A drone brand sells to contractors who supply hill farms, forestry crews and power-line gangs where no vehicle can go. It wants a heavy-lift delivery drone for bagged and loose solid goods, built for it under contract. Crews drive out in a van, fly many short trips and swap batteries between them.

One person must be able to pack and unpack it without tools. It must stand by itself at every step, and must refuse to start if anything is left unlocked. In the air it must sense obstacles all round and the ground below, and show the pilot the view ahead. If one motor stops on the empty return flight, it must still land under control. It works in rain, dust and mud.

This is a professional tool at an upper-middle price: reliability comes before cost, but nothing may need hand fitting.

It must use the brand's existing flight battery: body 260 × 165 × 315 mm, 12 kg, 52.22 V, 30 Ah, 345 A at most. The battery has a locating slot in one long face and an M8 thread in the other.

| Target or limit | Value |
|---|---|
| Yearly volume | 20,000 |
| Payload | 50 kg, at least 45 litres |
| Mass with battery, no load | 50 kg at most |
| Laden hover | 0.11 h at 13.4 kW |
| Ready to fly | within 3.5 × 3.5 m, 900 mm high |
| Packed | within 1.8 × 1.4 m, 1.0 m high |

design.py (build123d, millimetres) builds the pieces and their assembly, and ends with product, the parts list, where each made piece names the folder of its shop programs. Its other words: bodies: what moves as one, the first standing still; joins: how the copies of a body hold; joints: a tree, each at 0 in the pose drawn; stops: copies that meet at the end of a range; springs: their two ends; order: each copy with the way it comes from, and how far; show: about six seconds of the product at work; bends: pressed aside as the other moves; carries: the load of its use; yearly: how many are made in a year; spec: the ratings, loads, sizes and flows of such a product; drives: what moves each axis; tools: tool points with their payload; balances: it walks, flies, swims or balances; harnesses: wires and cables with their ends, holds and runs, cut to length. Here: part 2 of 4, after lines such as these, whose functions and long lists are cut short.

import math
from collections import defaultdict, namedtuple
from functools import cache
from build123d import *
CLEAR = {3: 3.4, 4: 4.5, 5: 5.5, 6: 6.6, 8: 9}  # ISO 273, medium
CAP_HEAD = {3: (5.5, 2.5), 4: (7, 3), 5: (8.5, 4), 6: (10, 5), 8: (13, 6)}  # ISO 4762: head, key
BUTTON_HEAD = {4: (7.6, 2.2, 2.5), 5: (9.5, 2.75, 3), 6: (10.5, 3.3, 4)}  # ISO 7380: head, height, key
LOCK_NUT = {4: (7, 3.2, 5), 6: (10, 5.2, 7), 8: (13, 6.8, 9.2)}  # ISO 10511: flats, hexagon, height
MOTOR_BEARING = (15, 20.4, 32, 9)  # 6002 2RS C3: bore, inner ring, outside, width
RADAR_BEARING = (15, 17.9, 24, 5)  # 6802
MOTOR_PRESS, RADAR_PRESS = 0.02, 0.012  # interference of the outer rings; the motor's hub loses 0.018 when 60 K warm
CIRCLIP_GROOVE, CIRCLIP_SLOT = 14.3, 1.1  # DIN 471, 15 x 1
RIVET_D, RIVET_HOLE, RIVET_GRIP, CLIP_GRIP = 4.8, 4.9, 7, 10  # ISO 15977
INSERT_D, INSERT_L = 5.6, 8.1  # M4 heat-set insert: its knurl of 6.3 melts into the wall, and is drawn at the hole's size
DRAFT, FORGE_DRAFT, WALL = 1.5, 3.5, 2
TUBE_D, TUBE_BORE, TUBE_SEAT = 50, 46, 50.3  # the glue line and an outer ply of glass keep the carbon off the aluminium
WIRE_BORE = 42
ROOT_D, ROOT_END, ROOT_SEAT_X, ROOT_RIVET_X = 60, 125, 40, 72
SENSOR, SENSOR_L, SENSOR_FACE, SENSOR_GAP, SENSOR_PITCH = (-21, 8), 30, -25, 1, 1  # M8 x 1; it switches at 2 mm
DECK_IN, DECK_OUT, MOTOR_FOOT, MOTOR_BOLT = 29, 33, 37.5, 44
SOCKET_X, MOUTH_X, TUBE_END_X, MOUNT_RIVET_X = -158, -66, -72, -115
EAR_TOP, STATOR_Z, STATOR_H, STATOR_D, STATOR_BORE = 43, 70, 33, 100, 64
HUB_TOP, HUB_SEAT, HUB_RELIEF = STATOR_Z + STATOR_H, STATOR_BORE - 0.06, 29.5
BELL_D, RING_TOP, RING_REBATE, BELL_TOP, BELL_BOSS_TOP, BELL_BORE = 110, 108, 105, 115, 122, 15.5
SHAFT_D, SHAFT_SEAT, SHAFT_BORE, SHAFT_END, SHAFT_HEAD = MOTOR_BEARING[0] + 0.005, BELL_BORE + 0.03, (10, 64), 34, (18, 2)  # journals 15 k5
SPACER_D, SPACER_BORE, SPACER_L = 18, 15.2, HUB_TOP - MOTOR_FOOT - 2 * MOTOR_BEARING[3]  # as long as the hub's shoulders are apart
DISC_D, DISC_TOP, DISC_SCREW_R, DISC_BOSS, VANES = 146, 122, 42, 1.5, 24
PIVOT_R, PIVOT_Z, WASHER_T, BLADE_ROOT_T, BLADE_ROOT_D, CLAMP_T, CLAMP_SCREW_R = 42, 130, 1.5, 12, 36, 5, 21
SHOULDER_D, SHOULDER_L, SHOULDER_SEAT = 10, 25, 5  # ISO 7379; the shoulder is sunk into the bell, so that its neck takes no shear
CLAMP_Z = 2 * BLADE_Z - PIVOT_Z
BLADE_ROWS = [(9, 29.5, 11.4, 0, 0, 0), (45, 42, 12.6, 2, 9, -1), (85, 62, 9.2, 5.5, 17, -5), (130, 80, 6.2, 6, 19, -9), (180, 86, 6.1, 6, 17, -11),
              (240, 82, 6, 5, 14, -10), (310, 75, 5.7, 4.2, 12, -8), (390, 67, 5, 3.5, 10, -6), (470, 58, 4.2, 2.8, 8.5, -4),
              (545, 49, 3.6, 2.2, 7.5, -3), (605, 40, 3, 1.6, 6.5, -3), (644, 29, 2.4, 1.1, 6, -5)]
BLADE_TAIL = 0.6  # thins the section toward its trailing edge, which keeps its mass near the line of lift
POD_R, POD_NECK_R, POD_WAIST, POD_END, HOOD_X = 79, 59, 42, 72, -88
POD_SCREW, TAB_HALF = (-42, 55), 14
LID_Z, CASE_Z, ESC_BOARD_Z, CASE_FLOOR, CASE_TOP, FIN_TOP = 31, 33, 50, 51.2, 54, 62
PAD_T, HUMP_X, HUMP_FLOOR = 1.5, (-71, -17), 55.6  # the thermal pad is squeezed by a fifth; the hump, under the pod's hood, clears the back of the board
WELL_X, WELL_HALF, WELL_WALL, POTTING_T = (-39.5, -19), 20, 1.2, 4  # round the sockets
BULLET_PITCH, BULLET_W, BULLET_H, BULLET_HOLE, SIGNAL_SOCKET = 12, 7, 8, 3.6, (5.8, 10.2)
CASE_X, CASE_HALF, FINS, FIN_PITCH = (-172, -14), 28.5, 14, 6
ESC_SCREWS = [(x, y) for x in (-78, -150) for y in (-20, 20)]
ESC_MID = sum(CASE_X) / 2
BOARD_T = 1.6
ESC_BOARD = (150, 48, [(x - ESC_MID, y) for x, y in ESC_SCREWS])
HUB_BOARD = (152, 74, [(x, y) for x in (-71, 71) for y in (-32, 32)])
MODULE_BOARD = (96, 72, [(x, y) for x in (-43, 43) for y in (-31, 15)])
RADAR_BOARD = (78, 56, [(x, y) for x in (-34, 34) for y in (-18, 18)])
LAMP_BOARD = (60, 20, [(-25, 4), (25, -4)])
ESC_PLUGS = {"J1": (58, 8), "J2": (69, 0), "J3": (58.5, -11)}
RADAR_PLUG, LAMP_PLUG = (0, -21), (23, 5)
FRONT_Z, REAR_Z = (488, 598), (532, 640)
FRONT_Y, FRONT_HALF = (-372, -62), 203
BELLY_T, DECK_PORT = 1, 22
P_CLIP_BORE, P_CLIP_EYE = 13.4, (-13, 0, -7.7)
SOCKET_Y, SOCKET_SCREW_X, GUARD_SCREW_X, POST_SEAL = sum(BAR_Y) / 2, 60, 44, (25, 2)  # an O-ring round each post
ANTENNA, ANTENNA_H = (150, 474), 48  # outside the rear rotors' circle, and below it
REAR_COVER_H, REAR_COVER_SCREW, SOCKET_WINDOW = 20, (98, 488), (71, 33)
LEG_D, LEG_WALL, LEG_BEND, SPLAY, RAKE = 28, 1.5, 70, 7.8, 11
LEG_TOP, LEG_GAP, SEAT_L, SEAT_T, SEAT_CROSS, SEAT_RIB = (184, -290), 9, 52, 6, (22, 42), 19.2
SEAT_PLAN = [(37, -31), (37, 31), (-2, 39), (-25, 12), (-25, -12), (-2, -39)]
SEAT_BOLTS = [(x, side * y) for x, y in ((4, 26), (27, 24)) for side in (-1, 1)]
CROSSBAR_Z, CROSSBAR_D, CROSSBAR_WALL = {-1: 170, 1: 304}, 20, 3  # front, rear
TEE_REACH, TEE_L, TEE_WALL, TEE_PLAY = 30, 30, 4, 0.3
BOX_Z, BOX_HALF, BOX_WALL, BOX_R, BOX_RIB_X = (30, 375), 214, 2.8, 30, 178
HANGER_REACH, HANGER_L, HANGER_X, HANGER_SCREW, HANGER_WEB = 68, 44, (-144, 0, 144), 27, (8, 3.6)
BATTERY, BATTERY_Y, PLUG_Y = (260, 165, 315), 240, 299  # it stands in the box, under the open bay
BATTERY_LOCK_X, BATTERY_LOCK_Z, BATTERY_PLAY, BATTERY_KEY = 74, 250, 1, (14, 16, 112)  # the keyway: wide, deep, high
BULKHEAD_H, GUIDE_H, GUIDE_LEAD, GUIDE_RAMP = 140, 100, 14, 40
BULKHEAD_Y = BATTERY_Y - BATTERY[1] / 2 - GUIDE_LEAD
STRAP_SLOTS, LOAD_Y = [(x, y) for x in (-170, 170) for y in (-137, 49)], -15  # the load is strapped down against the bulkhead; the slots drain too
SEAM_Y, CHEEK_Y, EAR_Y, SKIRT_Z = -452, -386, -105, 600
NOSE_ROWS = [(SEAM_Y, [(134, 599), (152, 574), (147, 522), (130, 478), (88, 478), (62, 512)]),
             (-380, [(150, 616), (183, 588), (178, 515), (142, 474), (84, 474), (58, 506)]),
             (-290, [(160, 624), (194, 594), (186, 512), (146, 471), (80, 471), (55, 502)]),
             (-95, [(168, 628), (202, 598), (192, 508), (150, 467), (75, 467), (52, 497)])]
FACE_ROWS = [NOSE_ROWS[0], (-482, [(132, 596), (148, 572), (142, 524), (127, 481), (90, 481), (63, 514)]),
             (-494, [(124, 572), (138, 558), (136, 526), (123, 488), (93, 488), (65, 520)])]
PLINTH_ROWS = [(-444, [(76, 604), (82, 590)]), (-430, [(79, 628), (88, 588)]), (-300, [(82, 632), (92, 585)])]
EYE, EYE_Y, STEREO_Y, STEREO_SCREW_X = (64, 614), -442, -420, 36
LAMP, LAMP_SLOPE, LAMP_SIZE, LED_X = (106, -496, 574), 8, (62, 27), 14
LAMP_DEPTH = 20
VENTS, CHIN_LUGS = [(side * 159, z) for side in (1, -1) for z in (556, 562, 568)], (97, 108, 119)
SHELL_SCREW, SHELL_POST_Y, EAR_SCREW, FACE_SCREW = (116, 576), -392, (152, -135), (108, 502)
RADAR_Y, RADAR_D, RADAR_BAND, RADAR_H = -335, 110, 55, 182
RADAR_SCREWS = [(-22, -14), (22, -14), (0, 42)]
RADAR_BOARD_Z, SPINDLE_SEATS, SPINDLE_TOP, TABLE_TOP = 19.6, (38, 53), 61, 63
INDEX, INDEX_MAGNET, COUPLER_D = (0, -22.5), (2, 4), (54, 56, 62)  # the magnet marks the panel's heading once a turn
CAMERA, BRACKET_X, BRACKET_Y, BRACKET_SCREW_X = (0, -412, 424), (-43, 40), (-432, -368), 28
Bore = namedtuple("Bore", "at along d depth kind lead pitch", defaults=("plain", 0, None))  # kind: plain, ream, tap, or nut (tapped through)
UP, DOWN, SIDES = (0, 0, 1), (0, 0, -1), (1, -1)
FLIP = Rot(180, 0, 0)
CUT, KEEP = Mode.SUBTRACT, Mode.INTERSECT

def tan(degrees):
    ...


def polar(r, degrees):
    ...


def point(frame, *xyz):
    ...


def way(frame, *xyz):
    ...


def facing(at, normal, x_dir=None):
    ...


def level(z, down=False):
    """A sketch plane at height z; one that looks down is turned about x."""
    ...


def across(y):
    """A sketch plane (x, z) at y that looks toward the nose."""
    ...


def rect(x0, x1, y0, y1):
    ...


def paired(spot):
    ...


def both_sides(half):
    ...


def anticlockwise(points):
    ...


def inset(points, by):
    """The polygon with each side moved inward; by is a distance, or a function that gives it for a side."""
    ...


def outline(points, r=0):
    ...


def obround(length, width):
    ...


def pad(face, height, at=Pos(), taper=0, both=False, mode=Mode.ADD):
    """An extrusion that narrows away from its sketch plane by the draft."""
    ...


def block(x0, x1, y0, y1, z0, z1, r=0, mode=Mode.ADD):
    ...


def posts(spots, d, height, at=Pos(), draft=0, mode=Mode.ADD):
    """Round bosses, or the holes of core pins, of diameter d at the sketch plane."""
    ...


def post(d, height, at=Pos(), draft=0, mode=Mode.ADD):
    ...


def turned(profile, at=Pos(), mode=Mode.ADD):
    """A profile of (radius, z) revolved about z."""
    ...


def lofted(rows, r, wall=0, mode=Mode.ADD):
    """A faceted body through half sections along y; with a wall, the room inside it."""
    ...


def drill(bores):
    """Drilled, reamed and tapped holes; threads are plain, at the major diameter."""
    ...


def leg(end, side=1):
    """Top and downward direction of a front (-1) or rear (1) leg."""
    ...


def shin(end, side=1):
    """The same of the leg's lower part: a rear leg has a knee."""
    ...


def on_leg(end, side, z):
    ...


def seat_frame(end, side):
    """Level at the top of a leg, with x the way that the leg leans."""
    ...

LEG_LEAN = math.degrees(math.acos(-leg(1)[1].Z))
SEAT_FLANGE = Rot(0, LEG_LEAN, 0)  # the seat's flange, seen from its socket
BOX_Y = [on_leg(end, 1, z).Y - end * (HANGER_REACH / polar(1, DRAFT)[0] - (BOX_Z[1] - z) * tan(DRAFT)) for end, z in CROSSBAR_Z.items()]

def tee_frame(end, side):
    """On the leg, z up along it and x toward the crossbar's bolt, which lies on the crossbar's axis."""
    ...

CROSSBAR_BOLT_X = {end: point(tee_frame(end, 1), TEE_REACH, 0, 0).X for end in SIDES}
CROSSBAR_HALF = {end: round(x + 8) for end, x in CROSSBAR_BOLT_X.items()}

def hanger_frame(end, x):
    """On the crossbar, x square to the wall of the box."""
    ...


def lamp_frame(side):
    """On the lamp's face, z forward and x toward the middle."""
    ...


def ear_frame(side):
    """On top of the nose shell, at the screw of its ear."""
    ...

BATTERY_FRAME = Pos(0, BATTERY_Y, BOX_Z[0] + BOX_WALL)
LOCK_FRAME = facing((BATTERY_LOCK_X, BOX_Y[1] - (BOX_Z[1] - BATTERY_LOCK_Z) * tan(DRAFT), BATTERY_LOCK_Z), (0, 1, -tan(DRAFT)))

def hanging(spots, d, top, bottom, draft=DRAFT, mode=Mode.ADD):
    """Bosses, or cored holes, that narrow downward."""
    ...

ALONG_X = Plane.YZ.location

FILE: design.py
def make_arm_tube(arm):
    with BuildPart() as tube:
        turned(rect(TUBE_BORE / 2, TUBE_D / 2, ROOT_SEAT_X, arm.length + TUBE_END_X), ALONG_X)
        for x, lean in ((arm.length + MOUNT_RIVET_X, 0), (ROOT_RIVET_X, arm.lean), (ROOT_RIVET_X, -arm.lean)):  # drilled for either side
            post(RIVET_HOLE, 2 * TUBE_D, Pos(x, 0) * Rot(lean, 0, 0) * level(-TUBE_D), mode=CUT)
    return tube.part


# ======================================================================== Pod
MOTOR_BOLTS = [(x * MOTOR_BOLT, y * MOTOR_BOLT) for x in SIDES for y in SIDES]
SPINE_TOP = TUBE_BORE / 2 + RIVET_GRIP
MOUNT_BORES = [*[Bore((x, y, side * MOTOR_FOOT), (0, 0, -side), 5, 8, "nut") for x, y in MOTOR_BOLTS for side in SIDES],
               *[Bore((x, side * LID_Z, z), (0, -side, 0), 3, 8, "tap") for x, z in ESC_SCREWS for side in SIDES],
               *[Bore((POD_SCREW[0], side * (TAB_HALF + 0.2), z * POD_SCREW[1]), (0, -side, 0), 3, 10, "tap") for z in SIDES for side in SIDES],
               Bore((MOUNT_RIVET_X, 0, SPINE_TOP), DOWN, RIVET_HOLE, 2 * SPINE_TOP)]


def mount_gap(side):
    """The room between the mount's decks on one side; it widens outward."""
    high = DECK_IN + 100 * tan(1)
    with BuildPart() as gap:
        pad(outline([(0, -DECK_IN), (side * 100, -high), (side * 100, high), (0, DECK_IN)]), 320, Plane.YZ.offset(-210).location)
    return gap.part


def mount_core():
    with BuildPart() as core:
        turned([(0, -210), (24.6, -210), (24.6, SOCKET_X), (23.5, TUBE_END_X - 0.6), (20.5, TUBE_END_X - 0.6), (20.2, MOUTH_X + 1), (0, MOUTH_X + 1)], ALONG_X)
    return core.part


@cache
def mount_casting():
    half = [(52, 52), (33, 52), (26, 29), (-22, 29), (-33, 52), (-52, 52), (-54, 34), (-73, 29)]
    with BuildPart() as deck:
        plan = outline(half + [(x, -y) for x, y in reversed(half)], 6)
        pad(plan, 2.2, level(DECK_IN - 1))
        pad(plan, DECK_OUT - DECK_IN - 1.2, level(DECK_IN + 1.2), 3)
        posts(MOTOR_BOLTS, 14, MOTOR_FOOT - DECK_OUT, level(DECK_OUT), 3)
        hanging([(0, 0)], 40, DECK_OUT, DECK_IN - 2, 3, CUT)
        foot = TAB_HALF + (POD_SCREW[1] - DECK_OUT) * tan(1)
        pad(outline(rect(POD_SCREW[0] - 3.8, POD_SCREW[0] + 3.8, -foot, foot), 1), POD_SCREW[1] + 5 - DECK_OUT, level(DECK_OUT), 1)
        add([mount_gap(side) for side in SIDES], mode=CUT)
    with BuildPart() as mount:
        add([deck.part, FLIP * deck.part])
        turned([(0, SOCKET_X - 1), (28.5, SOCKET_X), (28.5, MOUTH_X - 3), (0, MOUTH_X - 3)], ALONG_X)
        pad(outline(rect(MOUTH_X - 5.5, MOUTH_X, -31, 31)), 29, across(0), 1, both=True)  # bulkhead
        pad(outline(rect(45, 50, -31, 31)), 22, across(0), 1, both=True)  # end post
        pad(outline(rect(SOCKET_X + 4, MOUTH_X - 3, -6, 6)), SPINE_TOP, taper=1, both=True)  # seats of the rivets
        for turn in (Pos(), FLIP):
            posts(ESC_SCREWS, 7.6, LID_Z, turn * across(0), 1)
        add(mount_core(), mode=CUT)
    return mount.part


def make_motor_mount():
    with BuildPart() as mount:
        add(mount_casting())
        turned([(0, SOCKET_X - 2), (TUBE_SEAT / 2 + 2.4, SOCKET_X - 2), (TUBE_SEAT / 2, SOCKET_X + 0.4), (TUBE_SEAT / 2, TUBE_END_X), (WIRE_BORE / 2, TUBE_END_X),
                (WIRE_BORE / 2, MOUTH_X + 1), (0, MOUTH_X + 1)], ALONG_X, CUT)
        drill(MOUNT_BORES)
    return mount.part


HUB_BORES = [Bore((x, y, EAR_TOP), DOWN, CLEAR[5], EAR_TOP - MOTOR_FOOT) for x, y in MOTOR_BOLTS]


@cache
def hub_casting():
    top = HUB_TOP + 0.5
    with BuildPart() as hub:
        turned([(30.2, MOTOR_FOOT), (34.2, MOTOR_FOOT), (33.8, STATOR_Z + 0.4), (32.75, STATOR_Z + 0.4), (32.35, top), (30.9, top)])  # carries the stator
        turned([(13.7, MOTOR_FOOT), (18.9, MOTOR_FOOT), (18.2, top), (14.35, top)])  # carries the bearings
        for k in range(4):
            turn = Rot(0, 0, 90 * k)
            pad(outline(rect(17, 31.9, -1.6, 1.6)), top - MOTOR_FOOT - 3, turn * Rot(0, 0, 45) * level(MOTOR_FOOT), 0.6)  # spoke
            pad(outline([(26.5, 17), (50, 38), (50, 50), (38, 50), (17, 26.5)], 2), EAR_TOP - MOTOR_FOOT, turn * level(MOTOR_FOOT), 2)  # ear
    return hub.part


def make_stator_hub():
    r, seat, width = HUB_SEAT / 2, (MOTOR_BEARING[2] - MOTOR_PRESS) / 2, MOTOR_BEARING[3]
    with BuildPart() as hub:
        add(hub_casting())
        turned([(0, MOTOR_FOOT), (seat + 0.4, MOTOR_FOOT), (seat, MOTOR_FOOT + 0.4), (seat, MOTOR_FOOT + width), (HUB_RELIEF / 2, MOTOR_FOOT + width),
                (HUB_RELIEF / 2, HUB_TOP - width), (seat, HUB_TOP - width), (seat, HUB_TOP - 0.4), (seat + 0.4, HUB_TOP), (r - 0.3, HUB_TOP), (r, HUB_TOP - 0.3),
                (r, STATOR_Z), (40, STATOR_Z), (40, HUB_TOP + 2), (0, HUB_TOP + 2)], mode=CUT)
        drill(HUB_BORES)
    return hub.part


PIVOTS = [(side * PIVOT_R, 0) for side in SIDES]
CLAMP_SCREWS = [(0, side * CLAMP_SCREW_R) for side in SIDES]
DISC_SCREWS = [(0, side * DISC_SCREW_R) for side in SIDES]
BELL_WEB, BELL_LIP, BELL_SPIGOT = 111, 104.5, RING_REBATE - 0.06
BELL_BORES = [*[Bore((x, y, PIVOT_Z - SHOULDER_SEAT), DOWN, 8, PIVOT_Z - SHOULDER_SEAT - BELL_WEB, "nut") for x, y in PIVOTS],
              *[Bore((x, y, CLAMP_Z), DOWN, 5, 13, "tap") for x, y in CLAMP_SCREWS],
              *[Bore((x, y, BELL_TOP + DISC_BOSS), DOWN, 3, BELL_TOP + DISC_BOSS - BELL_WEB, "nut") for x, y in DISC_SCREWS]]


@cache
def bell_casting():
    r = BELL_D / 2 + 0.5
    with BuildPart() as bell:
        turned([(7.3, HUB_TOP - 0.5), (9.6, HUB_TOP - 0.5), (11.5, BELL_WEB), (49.5, BELL_WEB), (50, BELL_LIP), (52.9, BELL_LIP), (53.1, RING_TOP - 0.4),
                (r - 0.1, RING_TOP - 0.4), (r, BELL_WEB), (r - 0.15, BELL_TOP), (12.5, BELL_TOP), (12, BELL_BOSS_TOP), (7.3, BELL_BOSS_TOP), (7, BELL_WEB)])
        posts(PIVOTS, 20, PIVOT_Z - BELL_TOP, level(BELL_TOP), 2)
        hanging(PIVOTS, 6.1, PIVOT_Z, BELL_WEB, mode=CUT)
        posts(CLAMP_SCREWS, 10.8, CLAMP_Z - BELL_TOP, level(BELL_TOP), 0.8)
        posts(CLAMP_SCREWS, 5, 16, level(BELL_WEB), 2, CUT)
        hanging(CLAMP_SCREWS, 3.7, CLAMP_Z, CLAMP_Z - 11, 2, CUT)
        posts(DISC_SCREWS, 8, DISC_BOSS, level(BELL_TOP), 3)
        hanging([polar(35, 90 * k + 50 - 10 * (k % 2)) for k in range(4)], 25, BELL_TOP, BELL_WEB, 3, CUT)  # cooling air
    return bell.part


def make_bell():
    r = BELL_BORE / 2
    with BuildPart() as bell:
        add(bell_casting())
        turned([(0, 100), (12, 100), (12, HUB_TOP), (r + 0.4, HUB_TOP), (r, HUB_TOP + 0.4), (r, BELL_BOSS_TOP), (0, BELL_BOSS_TOP)], mode=CUT)
        turned([(BELL_SPIGOT / 2 - 0.9, BELL_LIP - 0.5), (60, BELL_LIP - 0.5), (60, BELL_TOP + 1), (BELL_D / 2, BELL_TOP + 1), (BELL_D / 2, RING_TOP),
                (BELL_SPIGOT / 2, RING_TOP), (BELL_SPIGOT / 2, BELL_LIP + 0.4)], mode=CUT)
        drill([Bore((x, y, PIVOT_Z), DOWN, SHOULDER_D, SHOULDER_SEAT) for x, y in PIVOTS])
        drill(BELL_BORES)
    return bell.part


def make_motor_shaft():
    """The journals pass freely through the bell, whose seat is a step larger; it is drilled hollow below the upper bearing."""
    r, seat, (head, high), (bore, deep) = SHAFT_D / 2, SHAFT_SEAT / 2, SHAFT_HEAD, SHAFT_BORE
    with BuildPart() as shaft:
        turned([(0, SHAFT_END + deep + bore / 2 * tan(20)), (bore / 2, SHAFT_END + deep), (bore / 2, SHAFT_END), (r - 0.6, SHAFT_END), (r, SHAFT_END + 0.6), (r, HUB_TOP + 0.5),
                (seat, HUB_TOP + 1.5), (seat, BELL_BOSS_TOP), (head / 2, BELL_BOSS_TOP), (head / 2, BELL_BOSS_TOP + high), (0, BELL_BOSS_TOP + high)])
        turned(rect(CIRCLIP_GROOVE / 2, r + 1, MOTOR_FOOT - CIRCLIP_SLOT, MOTOR_FOOT), mode=CUT)
    return shaft.part


def make_bearing_spacer():
    """Backs the upper inner ring while the shaft is pressed in; being aluminium, it grows with the hub."""
    return make_ring(SPACER_BORE, SPACER_D, SPACER_L)


def make_fan_disc():
    """Modelled from its flat outer face: the vanes throw the motor's cooling air outward."""
    deep = DISC_TOP - BELL_TOP
    with BuildPart() as disc:
        post(DISC_D, WALL, draft=2)
        with BuildPart(mode=Mode.PRIVATE) as vane:
            pad(outline(rect(54, DISC_D / 2 - 1.5, -0.7, 0.7)), deep - WALL, level(WALL), 1)
        with PolarLocations(0, VANES, start_angle=180 / VANES):
            add(vane.part)
        posts(DISC_SCREWS, 8, deep - WALL - DISC_BOSS, level(WALL), 1)
        for spots, d in ((PIVOTS, 20.6), (CLAMP_SCREWS, 11.4), ([(0, 0)], 26), (DISC_SCREWS, CLEAR[3])):
            posts(spots, d, deep, draft=-1, mode=CUT)
    return disc.part


CLAMP_BORES = [*[Bore((x, y, CLAMP_T), DOWN, 10.1, CLAMP_T, "ream", 0.3) for x, y in PIVOTS], *[Bore((x, y, CLAMP_T), DOWN, CLEAR[5], CLAMP_T) for x, y in CLAMP_SCREWS]]


@cache
def clamp_forging():
    with BuildPart() as clamp:
        pad(obround(2 * PIVOT_R + BLADE_ROOT_D, BLADE_ROOT_D), CLAMP_T, taper=5)
        pad(obround(2 * CLAMP_SCREW_R + 16, 24), CLAMP_T, Rot(0, 0, 90), 5)
        pad(obround(62, 24), 4, level(CLAMP_T), 25)
    return clamp.part


def make_blade_clamp():
    with BuildPart() as clamp:
        add(clamp_forging())
        drill(CLAMP_BORES)
    return clamp.part


def foil_point(row, s, side):
    """On the upper (1) or lower (-1) face or the mean line (0), at the fraction s of the chord; NACA thickness with a 1 mm trailing edge."""
    x, chord, thick, camber, angle, sweep = row
    half = 5 * (thick - 0.3) * (0.2969 * s**0.5 - 0.126 * s - 0.3516 * s**2 + 0.2843 * s**3 - 0.1036 * s**4) * (1 - BLADE_TAIL * (s - 0.25)) + 0.5 * s
    flat = Vector(0, (0.5 - s) * chord, side * half + camber * (4 * s * (1 - s) - 0.6))
    return flat.rotate(Axis.X, angle) + Vector(x, sweep, 0)


def foil(row):
    stations = [1 - math.cos(math.pi * k / 16) for k in range(9)]
    points = [foil_point(row, s, 1) for s in reversed(stations)] + [foil_point(row, s, -1) for s in stations[1:]]
    return Face(Wire([Edge.make_spline(points, parameters=list(range(len(points)))), Edge.make_line(points[-1], points[0])]))


@cache
def blade_flutes():
    """The thick shank is cored from below, between ribs; the flutes narrow toward the eye and run out toward the tip."""
    with BuildPart() as flutes:
        for s in (0.17, 0.37, 0.57):
            sections = []
            for row, skin in zip(BLADE_ROWS, (5, 3.4, 3.2, 8)):
                share = 0.1 - 2.15 / row[1]
                a, b = (foil_point(row, s + side * share, 1) - (0, 0, skin) for side in SIDES)
                sections.append(Face(Wire.make_polygon([a, b, b + (0, 0.4, -20), a + (0, -0.4, -20)])))
            loft(sections, ruled=True)
        turned([(0, -35), (BLADE_ROOT_D / 2 - 0.1, -35), (BLADE_ROOT_D / 2 + 0.7, 8), (0, 8)], Rot(0, 0, 180), CUT)
    return flutes.part


BLADE_BORE = Bore((0, 0, BLADE_ROOT_T / 2), DOWN, 10.2, BLADE_ROOT_T)  # on an ISO 7379 shoulder of 10


@cache
def blade_moulding():
    r, half = BLADE_ROOT_D / 2, BLADE_ROOT_T / 2
    with BuildPart() as pockets:  # the root is cored from both sides, between six ribs
        turned([(8, 1.7), (15.4, 1.7), (15.6, half + 1), (7.8, half + 1)], Rot(0, 0, 30))
        for k in range(3):
            pad(outline(rect(-r, r, -1, 1)), half + 2, Rot(0, 0, 30 + 60 * k), DRAFT, mode=CUT)
        mirror(about=Plane.XY)
    with BuildPart() as blade:
        loft([foil(row) for row in BLADE_ROWS])
        turned([(0, -half), (r - 0.2, -half), (r, 0), (r - 0.2, half), (0, half)], Rot(0, 0, 180))
        add(pockets.part, mode=CUT)
        post(BLADE_BORE.d - 0.8, BLADE_ROOT_T - 3.4, level(-half), 1, CUT)
        add(blade_flutes(), mode=CUT)
    return blade.part


@cache
def make_ccw_blade():
    with BuildPart() as blade:
        add(blade_moulding())
        drill([BLADE_BORE])
    return blade.part


def make_cw_blade():
    with BuildPart() as blade:
        add(make_ccw_blade())
        mirror(about=Plane.XZ, mode=Mode.REPLACE)
    return blade.part


def esc_plan(by=0, r=4):
    return outline(inset(rect(*CASE_X, -CASE_HALF, CASE_HALF), by), r)


LENS_FRAME = facing((CASE_X[0] + 13 * tan(DRAFT), 0, CASE_Z + 13), (-1, 0, tan(DRAFT)), (0, 1, 0))
CASE_BORES = [*[Bore((x, y, CASE_TOP), DOWN, CLEAR[3], CASE_TOP - ESC_BOARD_Z) for x, y in ESC_SCREWS],
              *[Bore((CASE_X[0], y, 44), (1, 0, 0), 7, 3.5) for y in (-10, 0, 10)]]  # for the navigation light


@cache
def esc_case_skin():
    with BuildPart() as case:
        pad(esc_plan(), CASE_TOP - CASE_Z, level(CASE_Z), DRAFT)
        for k in range(FINS):
            x = HOOD_X - 2 - k * FIN_PITCH
            reach = 15 if x == ESC_SCREWS[-1][0] else 26
            pad(outline(rect(x - 1.2, x + 1.2, -reach, reach)), FIN_TOP - CASE_TOP, level(CASE_TOP), 3)
        pad(outline(rect(HUMP_X[0] - WALL, HUMP_X[1] + WALL, -23 - WALL, 23 + WALL), 4), HUMP_FLOOR + WALL - CASE_TOP, level(CASE_TOP), 3)
    return case.part


@cache
def esc_case_casting():
    with BuildPart() as case:
        add(esc_case_skin())
        pad(esc_plan(WALL, 2), CASE_FLOOR - CASE_Z, level(CASE_Z), 2, mode=CUT)
        hanging(ESC_SCREWS, 7, CASE_FLOOR, ESC_BOARD_Z, 5)
        pad(outline(rect(*HUMP_X, -23, 23), 2), HUMP_FLOOR - CASE_FLOOR, level(CASE_FLOOR), 5, mode=CUT)
    return case.part


def make_esc_case():
    with BuildPart() as case:
        add(esc_case_casting())
        drill(CASE_BORES)
    return case.part


WELL = rect(*WELL_X, -WELL_HALF, WELL_HALF)


def lid_well():
    with BuildPart() as well:
        pad(outline(WELL, 2), ESC_BOARD_Z - BOARD_T - LID_Z, level(ESC_BOARD_Z - BOARD_T, down=True), -0.6)
    return well.part


def make_esc_lid():
    """Its four posts press the board against the case, and a well that stands on the board surrounds the sockets."""
    high = ESC_BOARD_Z - BOARD_T - CASE_Z
    with BuildPart() as lid:
        pad(esc_plan(), WALL, level(LID_Z), 1)
        posts(ESC_SCREWS, 7.2, high, level(CASE_Z), 0.7)
        posts(ESC_SCREWS, CLEAR[3], 20, level(LID_Z), -0.6, CUT)
        pad(outline(inset(WELL, -WELL_WALL - 0.2), 3.4), high, level(CASE_Z), 0.7)
        add(lid_well(), mode=CUT)
    return lid.part


def make_potting():
    """Poured into the lid's well, round the feet of the sockets: it seals the controller."""
    top = ESC_BOARD_Z - BOARD_T
    with BuildPart() as resin:
        pad(outline(WELL, 2), POTTING_T, level(top, down=True), -0.6)
        for ref, (long, wide) in (("J1", (BULLET_W, BULLET_W + BULLET_PITCH)), ("J2", (BULLET_W, BULLET_W + 2 * BULLET_PITCH)), ("J3", SIGNAL_SOCKET)):
            with Locations((ESC_MID + ESC_PLUGS[ref][0], -ESC_PLUGS[ref][1], top)):
                Box(long, wide, 2 * BULLET_H, mode=CUT)
    return resin.part


def esc_lens_skin():
    with BuildPart() as lens:
        pad(outline(rect(-27, 27, -12.5, 8), 4), 13, taper=4)
        fillet(lens.edges().group_by(Axis.Z)[-1], 2.5)
    return lens.part


def make_esc_lens():
    with BuildPart() as lens:
        add(esc_lens_skin())
        pad(outline(rect(-25, 25, -10.5, 6), 2), 11, taper=4, mode=CUT)
    return lens.part


POD_WELLS = [(POD_SCREW[0], side * POD_SCREW[1]) for side in SIDES]
POD_WELL_FLOOR = TAB_HALF + 2.2


def pod_body(wall):
    """Half of the barrel with the hood over the speed controller; with a wall, the room inside."""
    slope, past = (POD_R - POD_NECK_R) / (POD_END - POD_WAIST), wall
    r, neck, end = POD_R - wall, POD_NECK_R - wall * math.hypot(1, slope) - past * slope, POD_END + past
    waist = end - (r - neck) / slope
    with BuildPart() as hood:
        pad(outline(rect(HOOD_X - 2 * past, -10, wall - 38.5, 38.5 - wall)), 66 - wall, taper=DRAFT)
        fillet(hood.edges().group_by(Axis.Z)[-1].filter_by(Axis.X), 8 - wall)
    with BuildPart() as body:
        with BuildSketch() as profile:
            Polygon((0, -end), (neck, -end), (r, -waist), (r, waist), (neck, end), (0, end), align=None)
            fillet(profile.vertices().group_by(Axis.X)[-1], 12 - wall)
        revolve(axis=Axis((0, 0, 0), (0, -1, 0)), revolution_arc=180)
        add(hood.part)
        if not wall:
            pad(outline(rect(-100, 100, -end, end)), 90, taper=1, mode=KEEP)  # draft on the rims
    return body.part


@cache
def pod_cover_skin():
    with BuildPart() as cover:
        add(pod_body(0))
        posts(POD_WELLS, 6.6, 60, level(POD_WELL_FLOOR), -0.7, CUT)
    return cover.part


def make_pod_cover():
    with BuildPart() as room:
        add(pod_body(WALL))
        posts(POD_WELLS, 9.8, 60, level(TAB_HALF + 0.06), -0.7, CUT)
    with BuildPart() as cover:
        add(pod_cover_skin())
        add(room.part, mode=CUT)
        posts(POD_WELLS, CLEAR[3] + 0.1, 4, level(TAB_HALF - 1), 1, CUT)
    return cover.part


# ======================================================================== Skids and cargo box
def skid_frame(side):
    """In the plane of a skid: origin at the top of the front leg, x to the rear, y up."""
    drop, out = polar(1, SPLAY)
    return facing(leg(-1, side)[0], (drop, 0, side * out), (0, 1, 0))


def skid_corners():
    back = skid_frame(1).inverse()
    ends = [leg(end)[0] + leg(end)[1] * LEG_GAP for end in (-1, 1)]
    return [Vector(*tuple(point(back, *p))[:2]) for p in (ends[0], on_leg(-1, 1, LEG_D / 2), on_leg(1, 1, LEG_D / 2), shin(1)[0], ends[1])]


SADDLE_HALF, TEE_HALF = (LEG_D + TEE_PLAY) / 2 + TEE_WALL, CROSSBAR_D / 2 + TEE_WALL


def leg_bolts(end, side):
    """The bolts through a leg, two in its seat and one in its tee: the middle of each, z toward its head, and half its grip."""
    seat = seat_frame(end, side) * SEAT_FLANGE.inverse()
    return [*[(seat * facing((0, 0, -deep), (-1, 0, 0)), SEAT_RIB + (SEAT_L - deep + 3) * tan(1)) for deep in SEAT_CROSS],
            (tee_frame(end, side) * Rot(90 * end * side, 0, 0), SADDLE_HALF)]


def skid_bores(side):
    return [Bore(point(at, 0, 0, LEG_D / 2), way(at, *DOWN), CLEAR[4], LEG_D)
            for end in SIDES for bolt, _ in leg_bolts(end, side) for at in [skid_frame(side).inverse() * bolt]]


def make_skid(side=1):
    corners = skid_corners()
    with BuildPart() as skid:
        with BuildLine() as path:
            FilletPolyline(*corners, radius=LEG_BEND)
        with BuildSketch(Plane(corners[0], x_dir=UP, z_dir=corners[1] - corners[0])):
            Circle(LEG_D / 2)
            Circle(LEG_D / 2 - LEG_WALL, mode=CUT)
        sweep(path=path.line)
        drill(skid_bores(side))
    return skid.part


def make_left_skid():
    return make_skid(-1)


SEAT_BORES = [*[Bore(point(SEAT_FLANGE, x, y, 0), way(SEAT_FLANGE, *DOWN), CLEAR[6], SEAT_T + 0.2) for x, y in SEAT_BOLTS],
              *[Bore((-21, 0, -deep), (1, 0, 0), CLEAR[4], 42) for deep in SEAT_CROSS]]
LEG_SEAT = LEG_D + 0.2


@cache
def seat_casting():
    r = LEG_D / 2 + 3.6
    with BuildPart() as seat:
        turned([(0, -SEAT_L), (r, -SEAT_L), (r + (SEAT_L + 8) * tan(1), 8), (0, 8)], Rot(0, 0, 90))
        pad(outline(rect(-SEAT_RIB, SEAT_RIB, -5, 5)), SEAT_L + 8, level(-SEAT_L), -1)  # flats for the cross bolts
        post(80, 20, SEAT_FLANGE, mode=CUT)
        pad(outline(SEAT_PLAN, 9), SEAT_T, SEAT_FLANGE * FLIP, LEG_LEAN + 2)
        post(LEG_D - 0.5, SEAT_L - LEG_GAP - 0.5, level(-SEAT_L), 1, CUT)
        post(LEG_D - 3, 20, level(-LEG_GAP - 1), 1, CUT)
    return seat.part


def make_leg_seat():
    with BuildPart() as seat:
        add(seat_casting())
        post(LEG_SEAT, SEAT_L - LEG_GAP, level(-SEAT_L), mode=CUT)
        drill(SEAT_BORES)
    return seat.part


def crossbar_frame(end):
    """Along the crossbar, z toward the heads of its bolts."""
    return facing((0, on_leg(end, 1, CROSSBAR_Z[end]).Y, CROSSBAR_Z[end]), way(tee_frame(end, 1), 0, -end, 0), (-end, 0, 0))


def crossbar_bores(end):
    return [*[Bore((side * CROSSBAR_BOLT_X[end], 0, CROSSBAR_D / 2), DOWN, CLEAR[4], CROSSBAR_D) for side in SIDES],
            *[Bore(point(at, 0, CROSSBAR_D / 2, 0), way(at, 0, -1, 0), CLEAR[4], CROSSBAR_D) for x in HANGER_X for at in [crossbar_frame(end).inverse() * hanger_frame(end, x)]]]


def crossbar(end):
    with BuildPart() as bar:
        turned(rect(CROSSBAR_D / 2 - CROSSBAR_WALL, CROSSBAR_D / 2, -CROSSBAR_HALF[end], CROSSBAR_HALF[end]), ALONG_X)
        drill(crossbar_bores(end))
    return bar.part


def make_crossbar():
    return crossbar(-1)


def make_rear_crossbar():
    return crossbar(1)


TEE_BORES = [Bore((x, half, 0), (0, -1, 0), CLEAR[4], 2 * half) for x, half in ((0, SADDLE_HALF), (TEE_REACH, TEE_HALF))]


def tee_section():
    """A saddle for the leg and a fork for the crossbar, each with play and a through bolt."""
    saddle, fork = (LEG_D + TEE_PLAY) / 2, (CROSSBAR_D + TEE_PLAY) / 2
    half = [(-9, SADDLE_HALF), (8, SADDLE_HALF), (15, TEE_HALF), (TEE_REACH + 9, TEE_HALF)]
    with BuildSketch() as section:
        add(outline(half + [(x, -y) for x, y in reversed(half)]))
        with Locations((-TEE_PLAY / 2, 0)):
            Circle(saddle, mode=CUT)
        Polygon(*rect(-20, -TEE_PLAY / 2, -saddle, saddle), align=None, mode=CUT)
        Polygon(*rect(TEE_REACH - 11, 60, -fork, fork), align=None, mode=CUT)
        corners = section.vertices().group_by(Axis.X)
        fillet(corners[0] + corners[-1], 1)
    return section.face()


def make_tee():
    with BuildPart() as tee:
        extrude(tee_section(), TEE_L / 2, both=True)
        drill(TEE_BORES)
    return tee.part


HANGER_BORE, HANGER_FOOT = 20.4, 7.2
HANGER_BORES = [*[Bore((HANGER_REACH, side * HANGER_SCREW, 0), (-1, 0, 0), 6, HANGER_FOOT, "nut") for side in SIDES],
                Bore((0, TEE_HALF, 0), (0, -1, 0), CLEAR[4], 2 * TEE_HALF)]  # the cross bolt keeps the load's moment out of the box's wall


def hanger_section():
    root, tip = HANGER_WEB
    with BuildSketch() as section:
        RectangleRounded(2 * TEE_HALF, 2 * TEE_HALF, 7.5)
        Polygon((10, -root / 2), (HANGER_REACH - 1, -tip / 2), (HANGER_REACH - 1, tip / 2), (10, root / 2), align=None)
        Polygon(*rect(HANGER_REACH - HANGER_FOOT, HANGER_REACH, -HANGER_SCREW - 8, HANGER_SCREW + 8), align=None)
        fillet([v for v in section.vertices() if v.X > TEE_HALF + 1 or (v.X > 0 and abs(v.Y) < root / 2)], 2)
        with Locations((0, (HANGER_BORE - CROSSBAR_D) / 2)):  # the load lays the bore on the crossbar
            Circle(HANGER_BORE / 2, mode=CUT)
    return section.face()


def make_box_hanger():
    with BuildPart() as hanger:
        extrude(hanger_section(), HANGER_L / 2, both=True)
        drill(HANGER_BORES)
    return hanger.part


BOX_BORES = [*[Bore(point(hanger_frame(end, x), HANGER_REACH - 0.5, side * HANGER_SCREW, 0), way(hanger_frame(end, x), 1, 0, 0), CLEAR[6], 4)
               for end in SIDES for x in HANGER_X for side in SIDES], Bore(point(LOCK_FRAME, 0, 0, 0.5), way(LOCK_FRAME, *DOWN), CLEAR[8], 4)]
BOX_PLAN = rect(-BOX_HALF, BOX_HALF, *BOX_Y)


@cache
def box_skin():
    with BuildPart() as box:
        pad(outline([(x, -y) for x, y in BOX_PLAN], BOX_R), BOX_Z[1] - BOX_Z[0], level(BOX_Z[1], down=True), DRAFT)
        fillet(box.edges().group_by(Axis.Z)[0], 8)
        pad(outline([(x, -y) for x, y in inset(BOX_PLAN, -8)], BOX_R + 8), 3, level(BOX_Z[1], down=True), DRAFT)
        for x in (-BOX_RIB_X, BOX_RIB_X):  # ribs down the front; they end above the hangers, which the box slides past
            loft([Pos(x, BOX_Y[0] + (BOX_Z[1] - z) * tan(DRAFT), z) * outline([(-half, 1), (-0.6, -proud), (0.6, -proud), (half, 1)])
                  for z, half, proud in ((BOX_Z[1] - 1, 2.4, 7), (CROSSBAR_Z[-1] + 39, 1.4, 3))], ruled=True)
    return box.part


@cache
def box_moulding():
    floor, (wide, long, _) = BOX_Z[0] + BOX_WALL, BATTERY
    with BuildPart() as room:
        pad(outline([(x, -y) for x, y in inset(BOX_PLAN, BOX_WALL / polar(1, DRAFT)[0])], BOX_R - BOX_WALL), BOX_Z[1] - floor, level(BOX_Z[1], down=True), DRAFT)
        fillet(room.edges().group_by(Axis.Z)[0], 8 - BOX_WALL)
    with BuildPart() as box:
        add(box_skin())
        add(room.part, mode=CUT)
        with BuildPart(mode=Mode.PRIVATE) as bay:  # the battery's own compartment: a bulkhead, guides with ramps, and a key
            pad(outline(rect(-230, 230, -2.1, 2.1)), BULKHEAD_H, Pos(0, BULKHEAD_Y, floor), 0.5)
            for turn, half, offset in ((0, wide / 2, 55), (180, wide / 2, 55), (90, long / 2, 105), (270, long / 2, 105)):
                start, end = half + BATTERY_PLAY, half + (GUIDE_LEAD if turn == 270 else 100)
                for side in SIDES:
                    loft([BATTERY_FRAME * Rot(0, 0, turn) * Pos(0, side * offset, z) * outline(rect(x, end, z * tan(0.5) - 1.7, 1.7 - z * tan(0.5)))
                          for z, x in ((0, start), (GUIDE_H - GUIDE_RAMP, start + 0.6), (GUIDE_H, half + GUIDE_LEAD - 0.5))], ruled=True)
            pad(outline(rect(-1.7, 1.7, 0, GUIDE_LEAD + BATTERY_KEY[1] - 2)), GUIDE_H, Pos(0, BULKHEAD_Y, floor), 0.5)
            pad(outline([(x, -y) for x, y in inset(BOX_PLAN, 2.5)], BOX_R), BOX_Z[1] - floor, level(BOX_Z[1], down=True), DRAFT, mode=KEEP)
        add(bay.part)
        for spot in STRAP_SLOTS:
            pad(obround(32, 7), BOX_WALL, Pos(*spot, floor) * FLIP * Rot(0, 0, 90), 3, mode=CUT)
        hanging([(x, BATTERY_Y + y) for x in (-170, 170) for y in (-75, 0, 72)] + [(0, BATTERY_Y + long / 2 + 3)], 8, floor, BOX_Z[0], 3, CUT)  # drains
        for k in range(6):  # ribs of the floor
            pad(outline(rect(-195, 195, -1.2, 1.2)), 26, Pos(0, 62 * k - 230, floor), 0.6)
    return box.part


def make_cargo_box():
    with BuildPart() as box:
        add(box_moulding())
        drill(BOX_BORES)
    return box.part


# ======================================================================== Nose and covers
def rearward(spots, d, y0, y1, draft, mode=Mode.ADD):
    """Bosses or cored holes at (x, z), of diameter d at y0, that narrow toward the rear."""
    posts([(x, -z) for x, z in spots], d, y1 - y0, across(y0) * FLIP, draft, mode)


SHELL_BORES = [Bore(point(ear_frame(side), 0, 0, 0.5), way(ear_frame(side), *DOWN), CLEAR[4], WALL + 1) for side in SIDES]


@cache
def nose_skin():
    with BuildPart() as nose:
        lofted(NOSE_ROWS, 9)
        lofted(PLINTH_ROWS, 5)
        posts(paired(EYE), 23, 18, across(EYE_Y + 18), 3)
        rearward(paired(SHELL_SCREW), 10.4, SEAM_Y, SHELL_POST_Y - 2.5, 1, CUT)
        rearward(paired(FACE_SCREW), INSERT_D, SEAM_Y, SEAM_Y + 11, 0.5, CUT)
    return nose.part

@cache
def nose_moulding():
    (y0, first), *middle, (y1, last) = NOSE_ROWS
    with BuildPart() as room:
        lofted([(y0 + WALL, first), *middle, (y1, last)], 9, WALL)
        lofted([(y + 2.4, half) for y, half in PLINTH_ROWS[:2]] + [(PLINTH_ROWS[2][0] - WALL, PLINTH_ROWS[2][1])], 5, WALL)
        posts(paired(EYE), 18.5, 17, across(EYE_Y + 19), 3)
        rearward(paired(SHELL_SCREW), 14, SEAM_Y, SHELL_POST_Y, 1, CUT)
        rearward(paired(FACE_SCREW), 12, SEAM_Y, SEAM_Y + 13, 1, CUT)
        rearward(paired((STEREO_SCREW_X, EYE[1])), 6, EYE_Y, STEREO_Y, 0.6, CUT)
    with BuildPart() as nose:
        add(nose_skin())
        add(room.part, mode=CUT)
        pad(outline([(CHEEK_Y, 450), (0, 450), (0, SKIRT_Z + 7), (CHEEK_Y + 14, SKIRT_Z), (CHEEK_Y, SKIRT_Z - 16)]), 500, Plane.YZ.offset(-250).location, mode=CUT)  # over the frame
        with BuildSketch(Plane.XY.offset(590)):  # round the radar and between the ears
            Polygon(*anticlockwise(both_sides([(RADAR_D / 2 + 0.8, RADAR_Y), (RADAR_D / 2 + 3, -318), (98, -304), (104, -230), (140, EAR_Y), (172, EAR_Y), (215, -215), (215, 0)])), align=None)
            with Locations((0, RADAR_Y)):
                Circle(RADAR_D / 2 + 0.8)
        extrude(amount=60, mode=CUT)
        posts(paired(SHELL_SCREW), CLEAR[4] + 0.1, 4, across(SHELL_POST_Y + 1), 1, CUT)
        pad(outline(rect(-104, 104, 521, 589), 8), 5, across(SEAM_Y + 3), 2, mode=CUT)  # the way to the plugs
        for x, z in VENTS:
            pad(obround(7, 2.6), 26, across(SEAM_Y + 34) * Pos(x, z), 0.7, mode=CUT)
        posts(paired(EYE), 13.6, 6, across(EYE_Y + 4), 1, CUT)
        posts(paired((STEREO_SCREW_X, EYE[1])), 2.4, 15, across(STEREO_Y), 0.5, CUT)
    return nose.part


def make_nose_shell():
    with BuildPart() as nose:
        add(nose_moulding())
        drill(SHELL_BORES)
    return nose.part


FACE_Y = FACE_ROWS[-1][0]
CHEEK = [(76, 553), (135, 556), (133, 527), (121, 491), (95, 491), (76, 513)]


@cache
def front_cover_skin():
    long, wide = LAMP_SIZE
    with BuildPart() as cover:
        lofted(FACE_ROWS, 9)
        for side in SIDES:
            pad(outline([(side * x, z) for x, z in CHEEK], 5), 3, across(FACE_Y), 30)
            for z in (514, 520):  # louvres
                pad(outline(rect(side * 103 - 19, side * 103 + 19, z - 0.9, z + 0.9)), 1.2, across(FACE_Y - 3), 10)
            for x in CHIN_LUGS:
                pad(outline(rect(side * x - 1.1, side * x + 1.1, 473, 482)), 30, across(SEAM_Y), 0.7)
            pad(obround(long + 1.5, wide + 1.5), 22, lamp_frame(side) * level(-22), 2)
        rearward(paired(FACE_SCREW), 10, FACE_Y - 4, SEAM_Y - 3, 1, CUT)
    return cover.part


def make_front_cover():
    long, wide = LAMP_SIZE
    with BuildPart() as room:
        lofted([FACE_ROWS[0], (FACE_ROWS[1][0] + 1.2, FACE_ROWS[1][1]), (FACE_Y + WALL, FACE_ROWS[2][1])], 9, WALL)
        for side in SIDES:
            pad(outline(inset([(side * x, z) for x, z in CHEEK], 1), 4), 3, across(FACE_Y + WALL), 30)
            pad(obround(long - 2.5, wide - 2.5), 22, lamp_frame(side) * level(-22 - WALL), 2)
        for side in SIDES:
            posts([(x, -y) for x, y in LAMP_BOARD[2]], 8, LAMP_DEPTH, lamp_frame(side) * FLIP, 0.6, CUT)
        rearward(paired(FACE_SCREW), 13.6, FACE_Y - 4, SEAM_Y, 1, CUT)
    with BuildPart() as cover:
        add(front_cover_skin())
        add(room.part, mode=CUT)
        posts(paired(FACE_SCREW), CLEAR[4] + 0.1, 4, across(SEAM_Y), 1, CUT)
        for side in SIDES:
            posts(paired((LED_X, 0)), 16.4, 4, lamp_frame(side) * level(-WALL - 0.01), 1, CUT)
            posts(LAMP_BOARD[2], 2.45, LAMP_DEPTH - 2.5, lamp_frame(side) * level(-LAMP_DEPTH), 0.5, CUT)
    return cover.part


def make_lamp_lens():
    with BuildPart() as lens:
        pad(obround(LAMP_SIZE[0] - 7, LAMP_SIZE[1] - 5), 1.5, taper=2)
        for x, _ in paired((LED_X, 0)):
            with BuildSketch(Plane.XZ):
                with BuildLine():
                    Polyline((x, 4), (x, 1.5), (x + 8, 1.5))
                    RadiusArc((x, 4), (x + 8, 1.5), 14.5)
                make_face()
            revolve(axis=Axis((x, 0, 0), UP))
    return lens.part


REAR_COVER_PLAN = both_sides([(202, 447), (180, 506), (116, 587)])
WINDOW_PLAN = both_sides([(SOCKET_WINDOW[0], SOCKET_Y - side * SOCKET_WINDOW[1]) for side in SIDES])


def rear_cover_body(wall):
    """A low hood with a ridge behind the battery socket and two humps; with a wall, the room inside."""
    with BuildPart() as body:
        for plan, high, draft in ((REAR_COVER_PLAN, REAR_COVER_H, 16), (both_sides([(128, 532), (104, 582)]), 42, 13),
                                  *[([(side * x, y) for x, y in ((74, 520), (152, 520), (112, 579), (74, 579))], 54, 11) for side in SIDES]):
            pad(outline(inset(plan, wall), 14 - wall), high - wall, taper=draft)
    return body.part


@cache
def rear_cover_skin():
    with BuildPart() as cover:
        add(rear_cover_body(0))
        pad(outline(inset(WINDOW_PLAN, -2.4), 9), 6, level(REAR_COVER_H - 1), 2)  # a rim turns water away from the socket
        for x in (88, 112, 136):  # ribs down the front
            for side in SIDES:
                pad(outline(rect(side * x - 1.1, side * x + 1.1, 447.6, 454)), REAR_COVER_H - 2, taper=1)
    return cover.part


def make_rear_cover():
    with BuildPart() as cover:
        add(rear_cover_skin())
        add(rear_cover_body(WALL), mode=CUT)
        pad(outline(WINDOW_PLAN, 7), REAR_COVER_H + 6, taper=1, mode=CUT)
        posts(paired(ANTENNA), 13, 4, level(REAR_COVER_H - 3), 1, CUT)
        posts(paired(REAR_COVER_SCREW), CLEAR[4], 4, level(REAR_COVER_H - 3), 1, CUT)
    return cover.part


MODULE_CASE_BORES = [Bore((x, y, 3), DOWN, CLEAR[3], 3) for x, y in MODULE_BOARD[2]]


@cache
def module_case_skin():
    with BuildPart() as case:
        pad(outline(rect(-48, 48, -36, 20), 4), 3, taper=2)
        pad(outline(rect(-38.5, 38.5, -35, 19), 4), 8, level(3), 3)
        for k in range(11):
            pad(outline(rect(6.6 * k - 34.2, 6.6 * k - 31.8, -32, 16)), 7, level(11), 3)
    return case.part


@cache
def module_case_casting():
    with BuildPart() as case:
        add(module_case_skin())
        pad(outline(rect(-36.8, 36.8, -33.3, 17.3), 2), 9, taper=3, mode=CUT)
    return case.part


def make_module_case():
    with BuildPart() as case:
        add(module_case_casting())
        drill(MODULE_CASE_BORES)
    return case.part


BRACKET_TOP, BRACKET_T, BUSH_D = FRONT_Z[0] - BELLY_T, 4, 10
GIMBAL_SCREWS = [(CAMERA[1] + side * 10, CAMERA[2]) for side in SIDES]
BRACKET_BORES = [*[Bore((side * BRACKET_SCREW_X, FRONT_Y[0] - 5, BRACKET_TOP), DOWN, CLEAR[4], BRACKET_T) for side in SIDES],
                 *[Bore((BRACKET_X[0], y, z), (1, 0, 0), CLEAR[3], BRACKET_T) for y, z in GIMBAL_SCREWS], Bore((BRACKET_X[0], *CAMERA[1:]), (1, 0, 0), BUSH_D, BRACKET_T)]


def bracket_section():
    (x0, x1), foot = BRACKET_X, CAMERA[2] - 17
    return outline([(x0, foot), (x0 + BRACKET_T, foot), (x0 + BRACKET_T, BRACKET_TOP - BRACKET_T), (x1, BRACKET_TOP - BRACKET_T), (x1, BRACKET_TOP), (x0, BRACKET_TOP)], 1)


def make_camera_bracket():
    with BuildPart() as bracket:
        pad(bracket_section(), BRACKET_Y[1] - BRACKET_Y[0], across(BRACKET_Y[1]))
        drill(BRACKET_BORES)
    return bracket.part


# ======================================================================== Radar: origin on the front frame's deck
RADAR_BASE_BORES = [*[Bore((x, y, 0), UP, 4, 7.5, "nut") for x, y in RADAR_SCREWS], Bore((0, 0, 14), DOWN, 14.97, 14, "ream", 0.4),
                    *[Bore((x, y, RADAR_BOARD_Z - BOARD_T), DOWN, 3, 8, "tap") for x, y in RADAR_BOARD[2]]]
RADOME_BORE = RADAR_D - 6


@cache
def radar_base_casting():
    r, spigot = RADAR_D / 2, RADOME_BORE / 2 - 0.1
    with BuildPart() as base:
        turned([(6.8, 0), (r, 0), (r - 1, RADAR_BAND), (spigot, RADAR_BAND), (spigot - 0.15, RADAR_BAND + 8), (spigot - 1.6, RADAR_BAND + 8),
                (spigot - 2.4, 3), (11.8, 3), (11.4, 14), (7.1, 14)])
        posts(RADAR_SCREWS, 8.4, 4.5, level(3), 2)
        posts(RADAR_BOARD[2], 7.6, RADAR_BOARD_Z - BOARD_T - 3, level(3), DRAFT)
        hanging([(RADAR_PLUG[0], -RADAR_PLUG[1])], 16.5, 3.5, -1, 3, CUT)
    return base.part


def make_radar_base():
    with BuildPart() as base:
        add(radar_base_casting())
        drill(RADAR_BASE_BORES)
    return base.part


def radome_body(wall):
    with BuildPart() as body:
        post(RADOME_BORE + 2 * (WALL - wall), RADAR_H - RADAR_BAND - wall, draft=1)
        fillet(body.edges().sort_by(Axis.Z)[-1], 7 - wall)
    return body.part


def make_radome():
    with BuildPart() as radome:
        add(radome_body(0))
        add(radome_body(WALL), mode=CUT)
    return radome.part


SPINDLE_COLLAR = (17.6, 4)
SPINDLE_CLIP = SPINDLE_SEATS[1] + RADAR_BEARING[3]


def make_radar_spindle():
    r, (collar, high), seat = RADAR_BEARING[0] / 2, SPINDLE_COLLAR, SPINDLE_SEATS[0]
    with BuildPart() as spindle:
        turned([(0, 0), (r - 0.5, 0), (r, 0.5), (r, seat - high), (collar / 2, seat - high), (collar / 2, seat), (r, seat), (r, SPINDLE_TOP - 0.5), (r - 0.5, SPINDLE_TOP), (0, SPINDLE_TOP)])
        turned(rect(CIRCLIP_GROOVE / 2, r + 1, SPINDLE_CLIP, SPINDLE_CLIP + CIRCLIP_SLOT), mode=CUT)
    return spindle.part


TABLE_FOOT, TABLE_SKIRT, TABLE_D, TABLE_STEP, TABLE_POCKET, TABLE_RELIEF = 25, 49, 39, 38, (41.05, 35), 22
TABLE_BORES = [Bore((0, side * 15.8, TABLE_TOP), DOWN, 3, 7, "tap") for side in SIDES]
INDEX_BORE = Bore((*INDEX, TABLE_FOOT), UP, INDEX_MAGNET[0] + 0.1, 1.5)


def make_radar_table():
    seat, (pocket, deep), (low, high) = (RADAR_BEARING[2] - RADAR_PRESS) / 2, TABLE_POCKET, SPINDLE_SEATS
    with BuildPart() as table:
        turned([(pocket / 2, TABLE_FOOT), (TABLE_SKIRT / 2, TABLE_FOOT), (TABLE_SKIRT / 2, TABLE_STEP), (TABLE_D / 2, TABLE_STEP), (TABLE_D / 2, TABLE_TOP),
                (seat + 0.4, TABLE_TOP), (seat, TABLE_TOP - 0.4), (seat, high), (TABLE_RELIEF / 2, high), (TABLE_RELIEF / 2, low + RADAR_BEARING[3]),
                (seat, low + RADAR_BEARING[3]), (seat, deep + 0.4), (seat + 0.4, deep), (pocket / 2, deep)])
        drill([*TABLE_BORES, INDEX_BORE])
    return table.part


# ======================================================================== Boards
def bare_board(size, spots=(), d=0):
    long, wide, holes = size
    with BuildPart() as board:
        with BuildSketch():
            RectangleRounded(long, wide, 2)
            with Locations(*holes):
                Circle(1.6, mode=CUT)
            if spots:
                with Locations(*spots):
                    Circle(d / 2, mode=CUT)
        extrude(amount=BOARD_T)
    return board.part


def make_esc_board():
    return bare_board(ESC_BOARD, [(ESC_PLUGS[ref][0], ESC_PLUGS[ref][1] + BULLET_PITCH * (k - (n - 1) / 2)) for ref, n in (("J1", 2), ("J2", 3)) for k in range(n)], BULLET_HOLE)


def make_distribution_board():
    return bare_board(HUB_BOARD)


def make_avionics_board():
    return bare_board(MODULE_BOARD)


def make_radio_board():
    return bare_board(MODULE_BOARD)


def make_radar_board():
    return bare_board(RADAR_BOARD, [(0, 0)], 16)


def make_lamp_board():
    return bare_board(LAMP_BOARD)


# ======================================================================== Bought parts
def hexagon(flats):
    with BuildSketch() as sketch:
        RegularPolygon(flats / 2, 6, major_radius=False)
    return sketch.face()


def shank(d, length):
    return [(0, -length), (0.38 * d, -length), (d / 2, 0.12 * d - length), (d / 2, 0)]


def make_cap_screw(d, length):
    head, key = CAP_HEAD[d]
    with BuildPart() as screw:
        turned([*shank(d, length), (head / 2, 0), (head / 2, 0.9 * d), (0.45 * head, d), (0, d)])
        pad(hexagon(key), d, level(0.45 * d), mode=CUT)
    return screw.part


def make_button_screw(d, length, flange=0):
    head, high, key = BUTTON_HEAD[d]
    with BuildPart() as screw:
        turned([*shank(d, length), (head / 2, 0), (head / 2, 0.15 * high), (0.45 * head, 0.4 * high), (0.34 * head, 0.75 * high), (0.25 * head, high), (0, high)])
        if flange:
            post(flange, 1.2)
        pad(hexagon(key), high, level(0.4 * high), mode=CUT)
    return screw.part


def make_tapping_screw():
    with BuildPart() as screw:
        turned([(0, -9.5), (0.3, -9.5), (1.45, -7.2), (1.45, 0), (2.75, 0), (2.75, 1.4), (1.8, 2.4), (0, 2.4)])
        block(-1.4, 1.4, -0.35, 0.35, 1.1, 3, mode=CUT)
        block(-0.35, 0.35, -1.4, 1.4, 1.1, 3, mode=CUT)
    return screw.part


def make_lock_nut(d):
    flats, body, high = LOCK_NUT[d]
    with BuildPart() as nut:
        pad(hexagon(flats), body)
        post(0.94 * flats, high - body, level(body), 15)
        post(d, high, mode=CUT)
    return nut.part


def make_ring(bore, outside, high):
    with BuildPart() as ring:
        turned(rect(bore / 2, outside / 2, 0, high))
    return ring.part


def make_inner_ring(bearing):
    return make_ring(bearing[0], bearing[1], bearing[3])


def make_outer_ring(bearing):
    return make_ring(bearing[1] + 0.2, bearing[2], bearing[3])


def make_circlip():
    inner = CIRCLIP_GROOVE / 2
    with BuildPart() as ring:
        with BuildSketch():
            with Locations((0, 0.44)):
                Circle(inner + 1.76)
            with Locations((0, -inner - 1.5)):
                Rectangle(10.1, 6)
            Circle(inner + 3.6, mode=KEEP)
            Circle(inner, mode=CUT)
            Rectangle(3.3, 15, align=(Align.CENTER, Align.MAX), mode=CUT)
            with Locations(*paired((3.35, -8.4))):
                Circle(0.85, mode=CUT)
        extrude(amount=1)
    return ring.part


def make_rivet(grip):
    r = RIVET_D / 2
    with BuildPart() as rivet:
        turned([(1.3, -grip - 3.5), (r, -grip - 3.5), (3.4, -grip - 1.2), (r, -grip - 0.25), (r, 0), (4.75, 0), (4, 0.9), (1.3, 1.5)])
    return rivet.part


def make_dowel(d, length):
    with BuildPart() as pin:
        post(d, length)
        chamfer(pin.edges().filter_by(GeomType.CIRCLE), d / 10)
    return pin.part


def make_blade_bolt():
    r, top = SHOULDER_D / 2 - 0.015, SHOULDER_L + 7
    with BuildPart() as bolt:
        turned([(0, -13), (3.2, -13), (4, -12.2), (4, -2.8), (3.1, -2.8), (3.1, 0), (r, 0), (r, SHOULDER_L), (8, SHOULDER_L), (8, top - 0.7), (7.3, top), (0, top)])
        pad(hexagon(5), 5, level(top - 4.2), mode=CUT)
    return bolt.part


def make_stator():
    """36 wound teeth on a yoke."""
    with BuildPart() as stator:
        with BuildSketch(Plane.XY.offset(STATOR_Z)):
            Circle(STATOR_D / 2)
            Circle(STATOR_BORE / 2, mode=CUT)
            with PolarLocations(STATOR_D / 2, 36):
                Rectangle(5, 2, mode=CUT)
        extrude(amount=STATOR_H)
        turned([(36, STATOR_Z), (37.5, STATOR_Z - 5), (45.5, STATOR_Z - 5), (47, STATOR_Z)])
        turned([(36, HUB_TOP), (37.5, HUB_TOP + 5), (45.5, HUB_TOP + 5), (47, HUB_TOP)])
    return stator.part


def make_magnet_ring():
    """A steel ring with 42 magnets and an air gap of 0.5."""
    with BuildPart() as ring:
        turned([(STATOR_D / 2 + 0.5, STATOR_Z - 1), (BELL_D / 2, STATOR_Z - 1), (BELL_D / 2, RING_TOP), (RING_REBATE / 2, RING_TOP),
                (RING_REBATE / 2, HUB_TOP + 1), (STATOR_D / 2 + 0.5, HUB_TOP + 1)])
    return ring.part


def make_thermal_pad():
    with BuildPart() as sheet:
        block(-120, -84, -20, 20, ESC_BOARD_Z, ESC_BOARD_Z + PAD_T)
    return sheet.part


def make_grommet(hole, bore, panel):
    r = hole / 2
    with BuildPart() as grommet:
        turned([(bore / 2, -2), (r + 2, -2), (r + 2, 0), (r, 0), (r, panel), (r + 0.9, panel), (r, panel + 2), (bore / 2, panel + 2)])
    return grommet.part


def make_cable_bush():
    r = BUSH_D / 2
    with BuildPart() as bush:
        turned([(r - 0.8, -1), (r + 1, -1), (r + 1, 0), (r + 0.05, 0), (r + 0.05, BRACKET_T), (r - 0.8, BRACKET_T)])
    return bush.part


def make_arm_grommet():
    r, long = WIRE_BORE / 2, MOUTH_X - TUBE_END_X
    with BuildPart() as grommet:
        turned([(9, -2), (r + 1.5, -2), (r + 1.5, 0), (r, 0), (r, long), (r + 0.8, long), (r, long + 1.5), (9, long + 1.5), (6.6, long - 1), (6.6, 1)])
    return grommet.part


def make_cable_clip():
    x, _, z = P_CLIP_EYE
    with BuildPart() as clip:
        block(x, 5, -5, 5, -2, 0)
        posts([(x, z)], P_CLIP_BORE + 1.9, 10, across(5))
        posts([(x, z)], P_CLIP_BORE, 10, across(5), mode=CUT)
        post(CLEAR[4], 2, level(-2), mode=CUT)
    return clip.part


def make_insert():
    with BuildPart() as insert:
        turned(rect(2, INSERT_D / 2, -INSERT_L, 0))
    return insert.part


def make_latch_sensor():
    with BuildPart() as sensor:
        post(8, SENSOR_L, level(-SENSOR_L))
    return sensor.part


def make_socket_guard():
    """The blades are live once the battery in the box is plugged in, so their cover is screwed down."""
    with BuildPart() as guard:
        block(-49, 49, -16, 16, 21, 23, r=4)
        block(-40, 40, -14, 14, 21, 38, r=2.5)
        block(-38, 38, -12, 12, 21, 36, mode=CUT)
        posts(paired((GUARD_SCREW_X, 0)), CLEAR[3], 2, level(21), mode=CUT)
    return guard.part
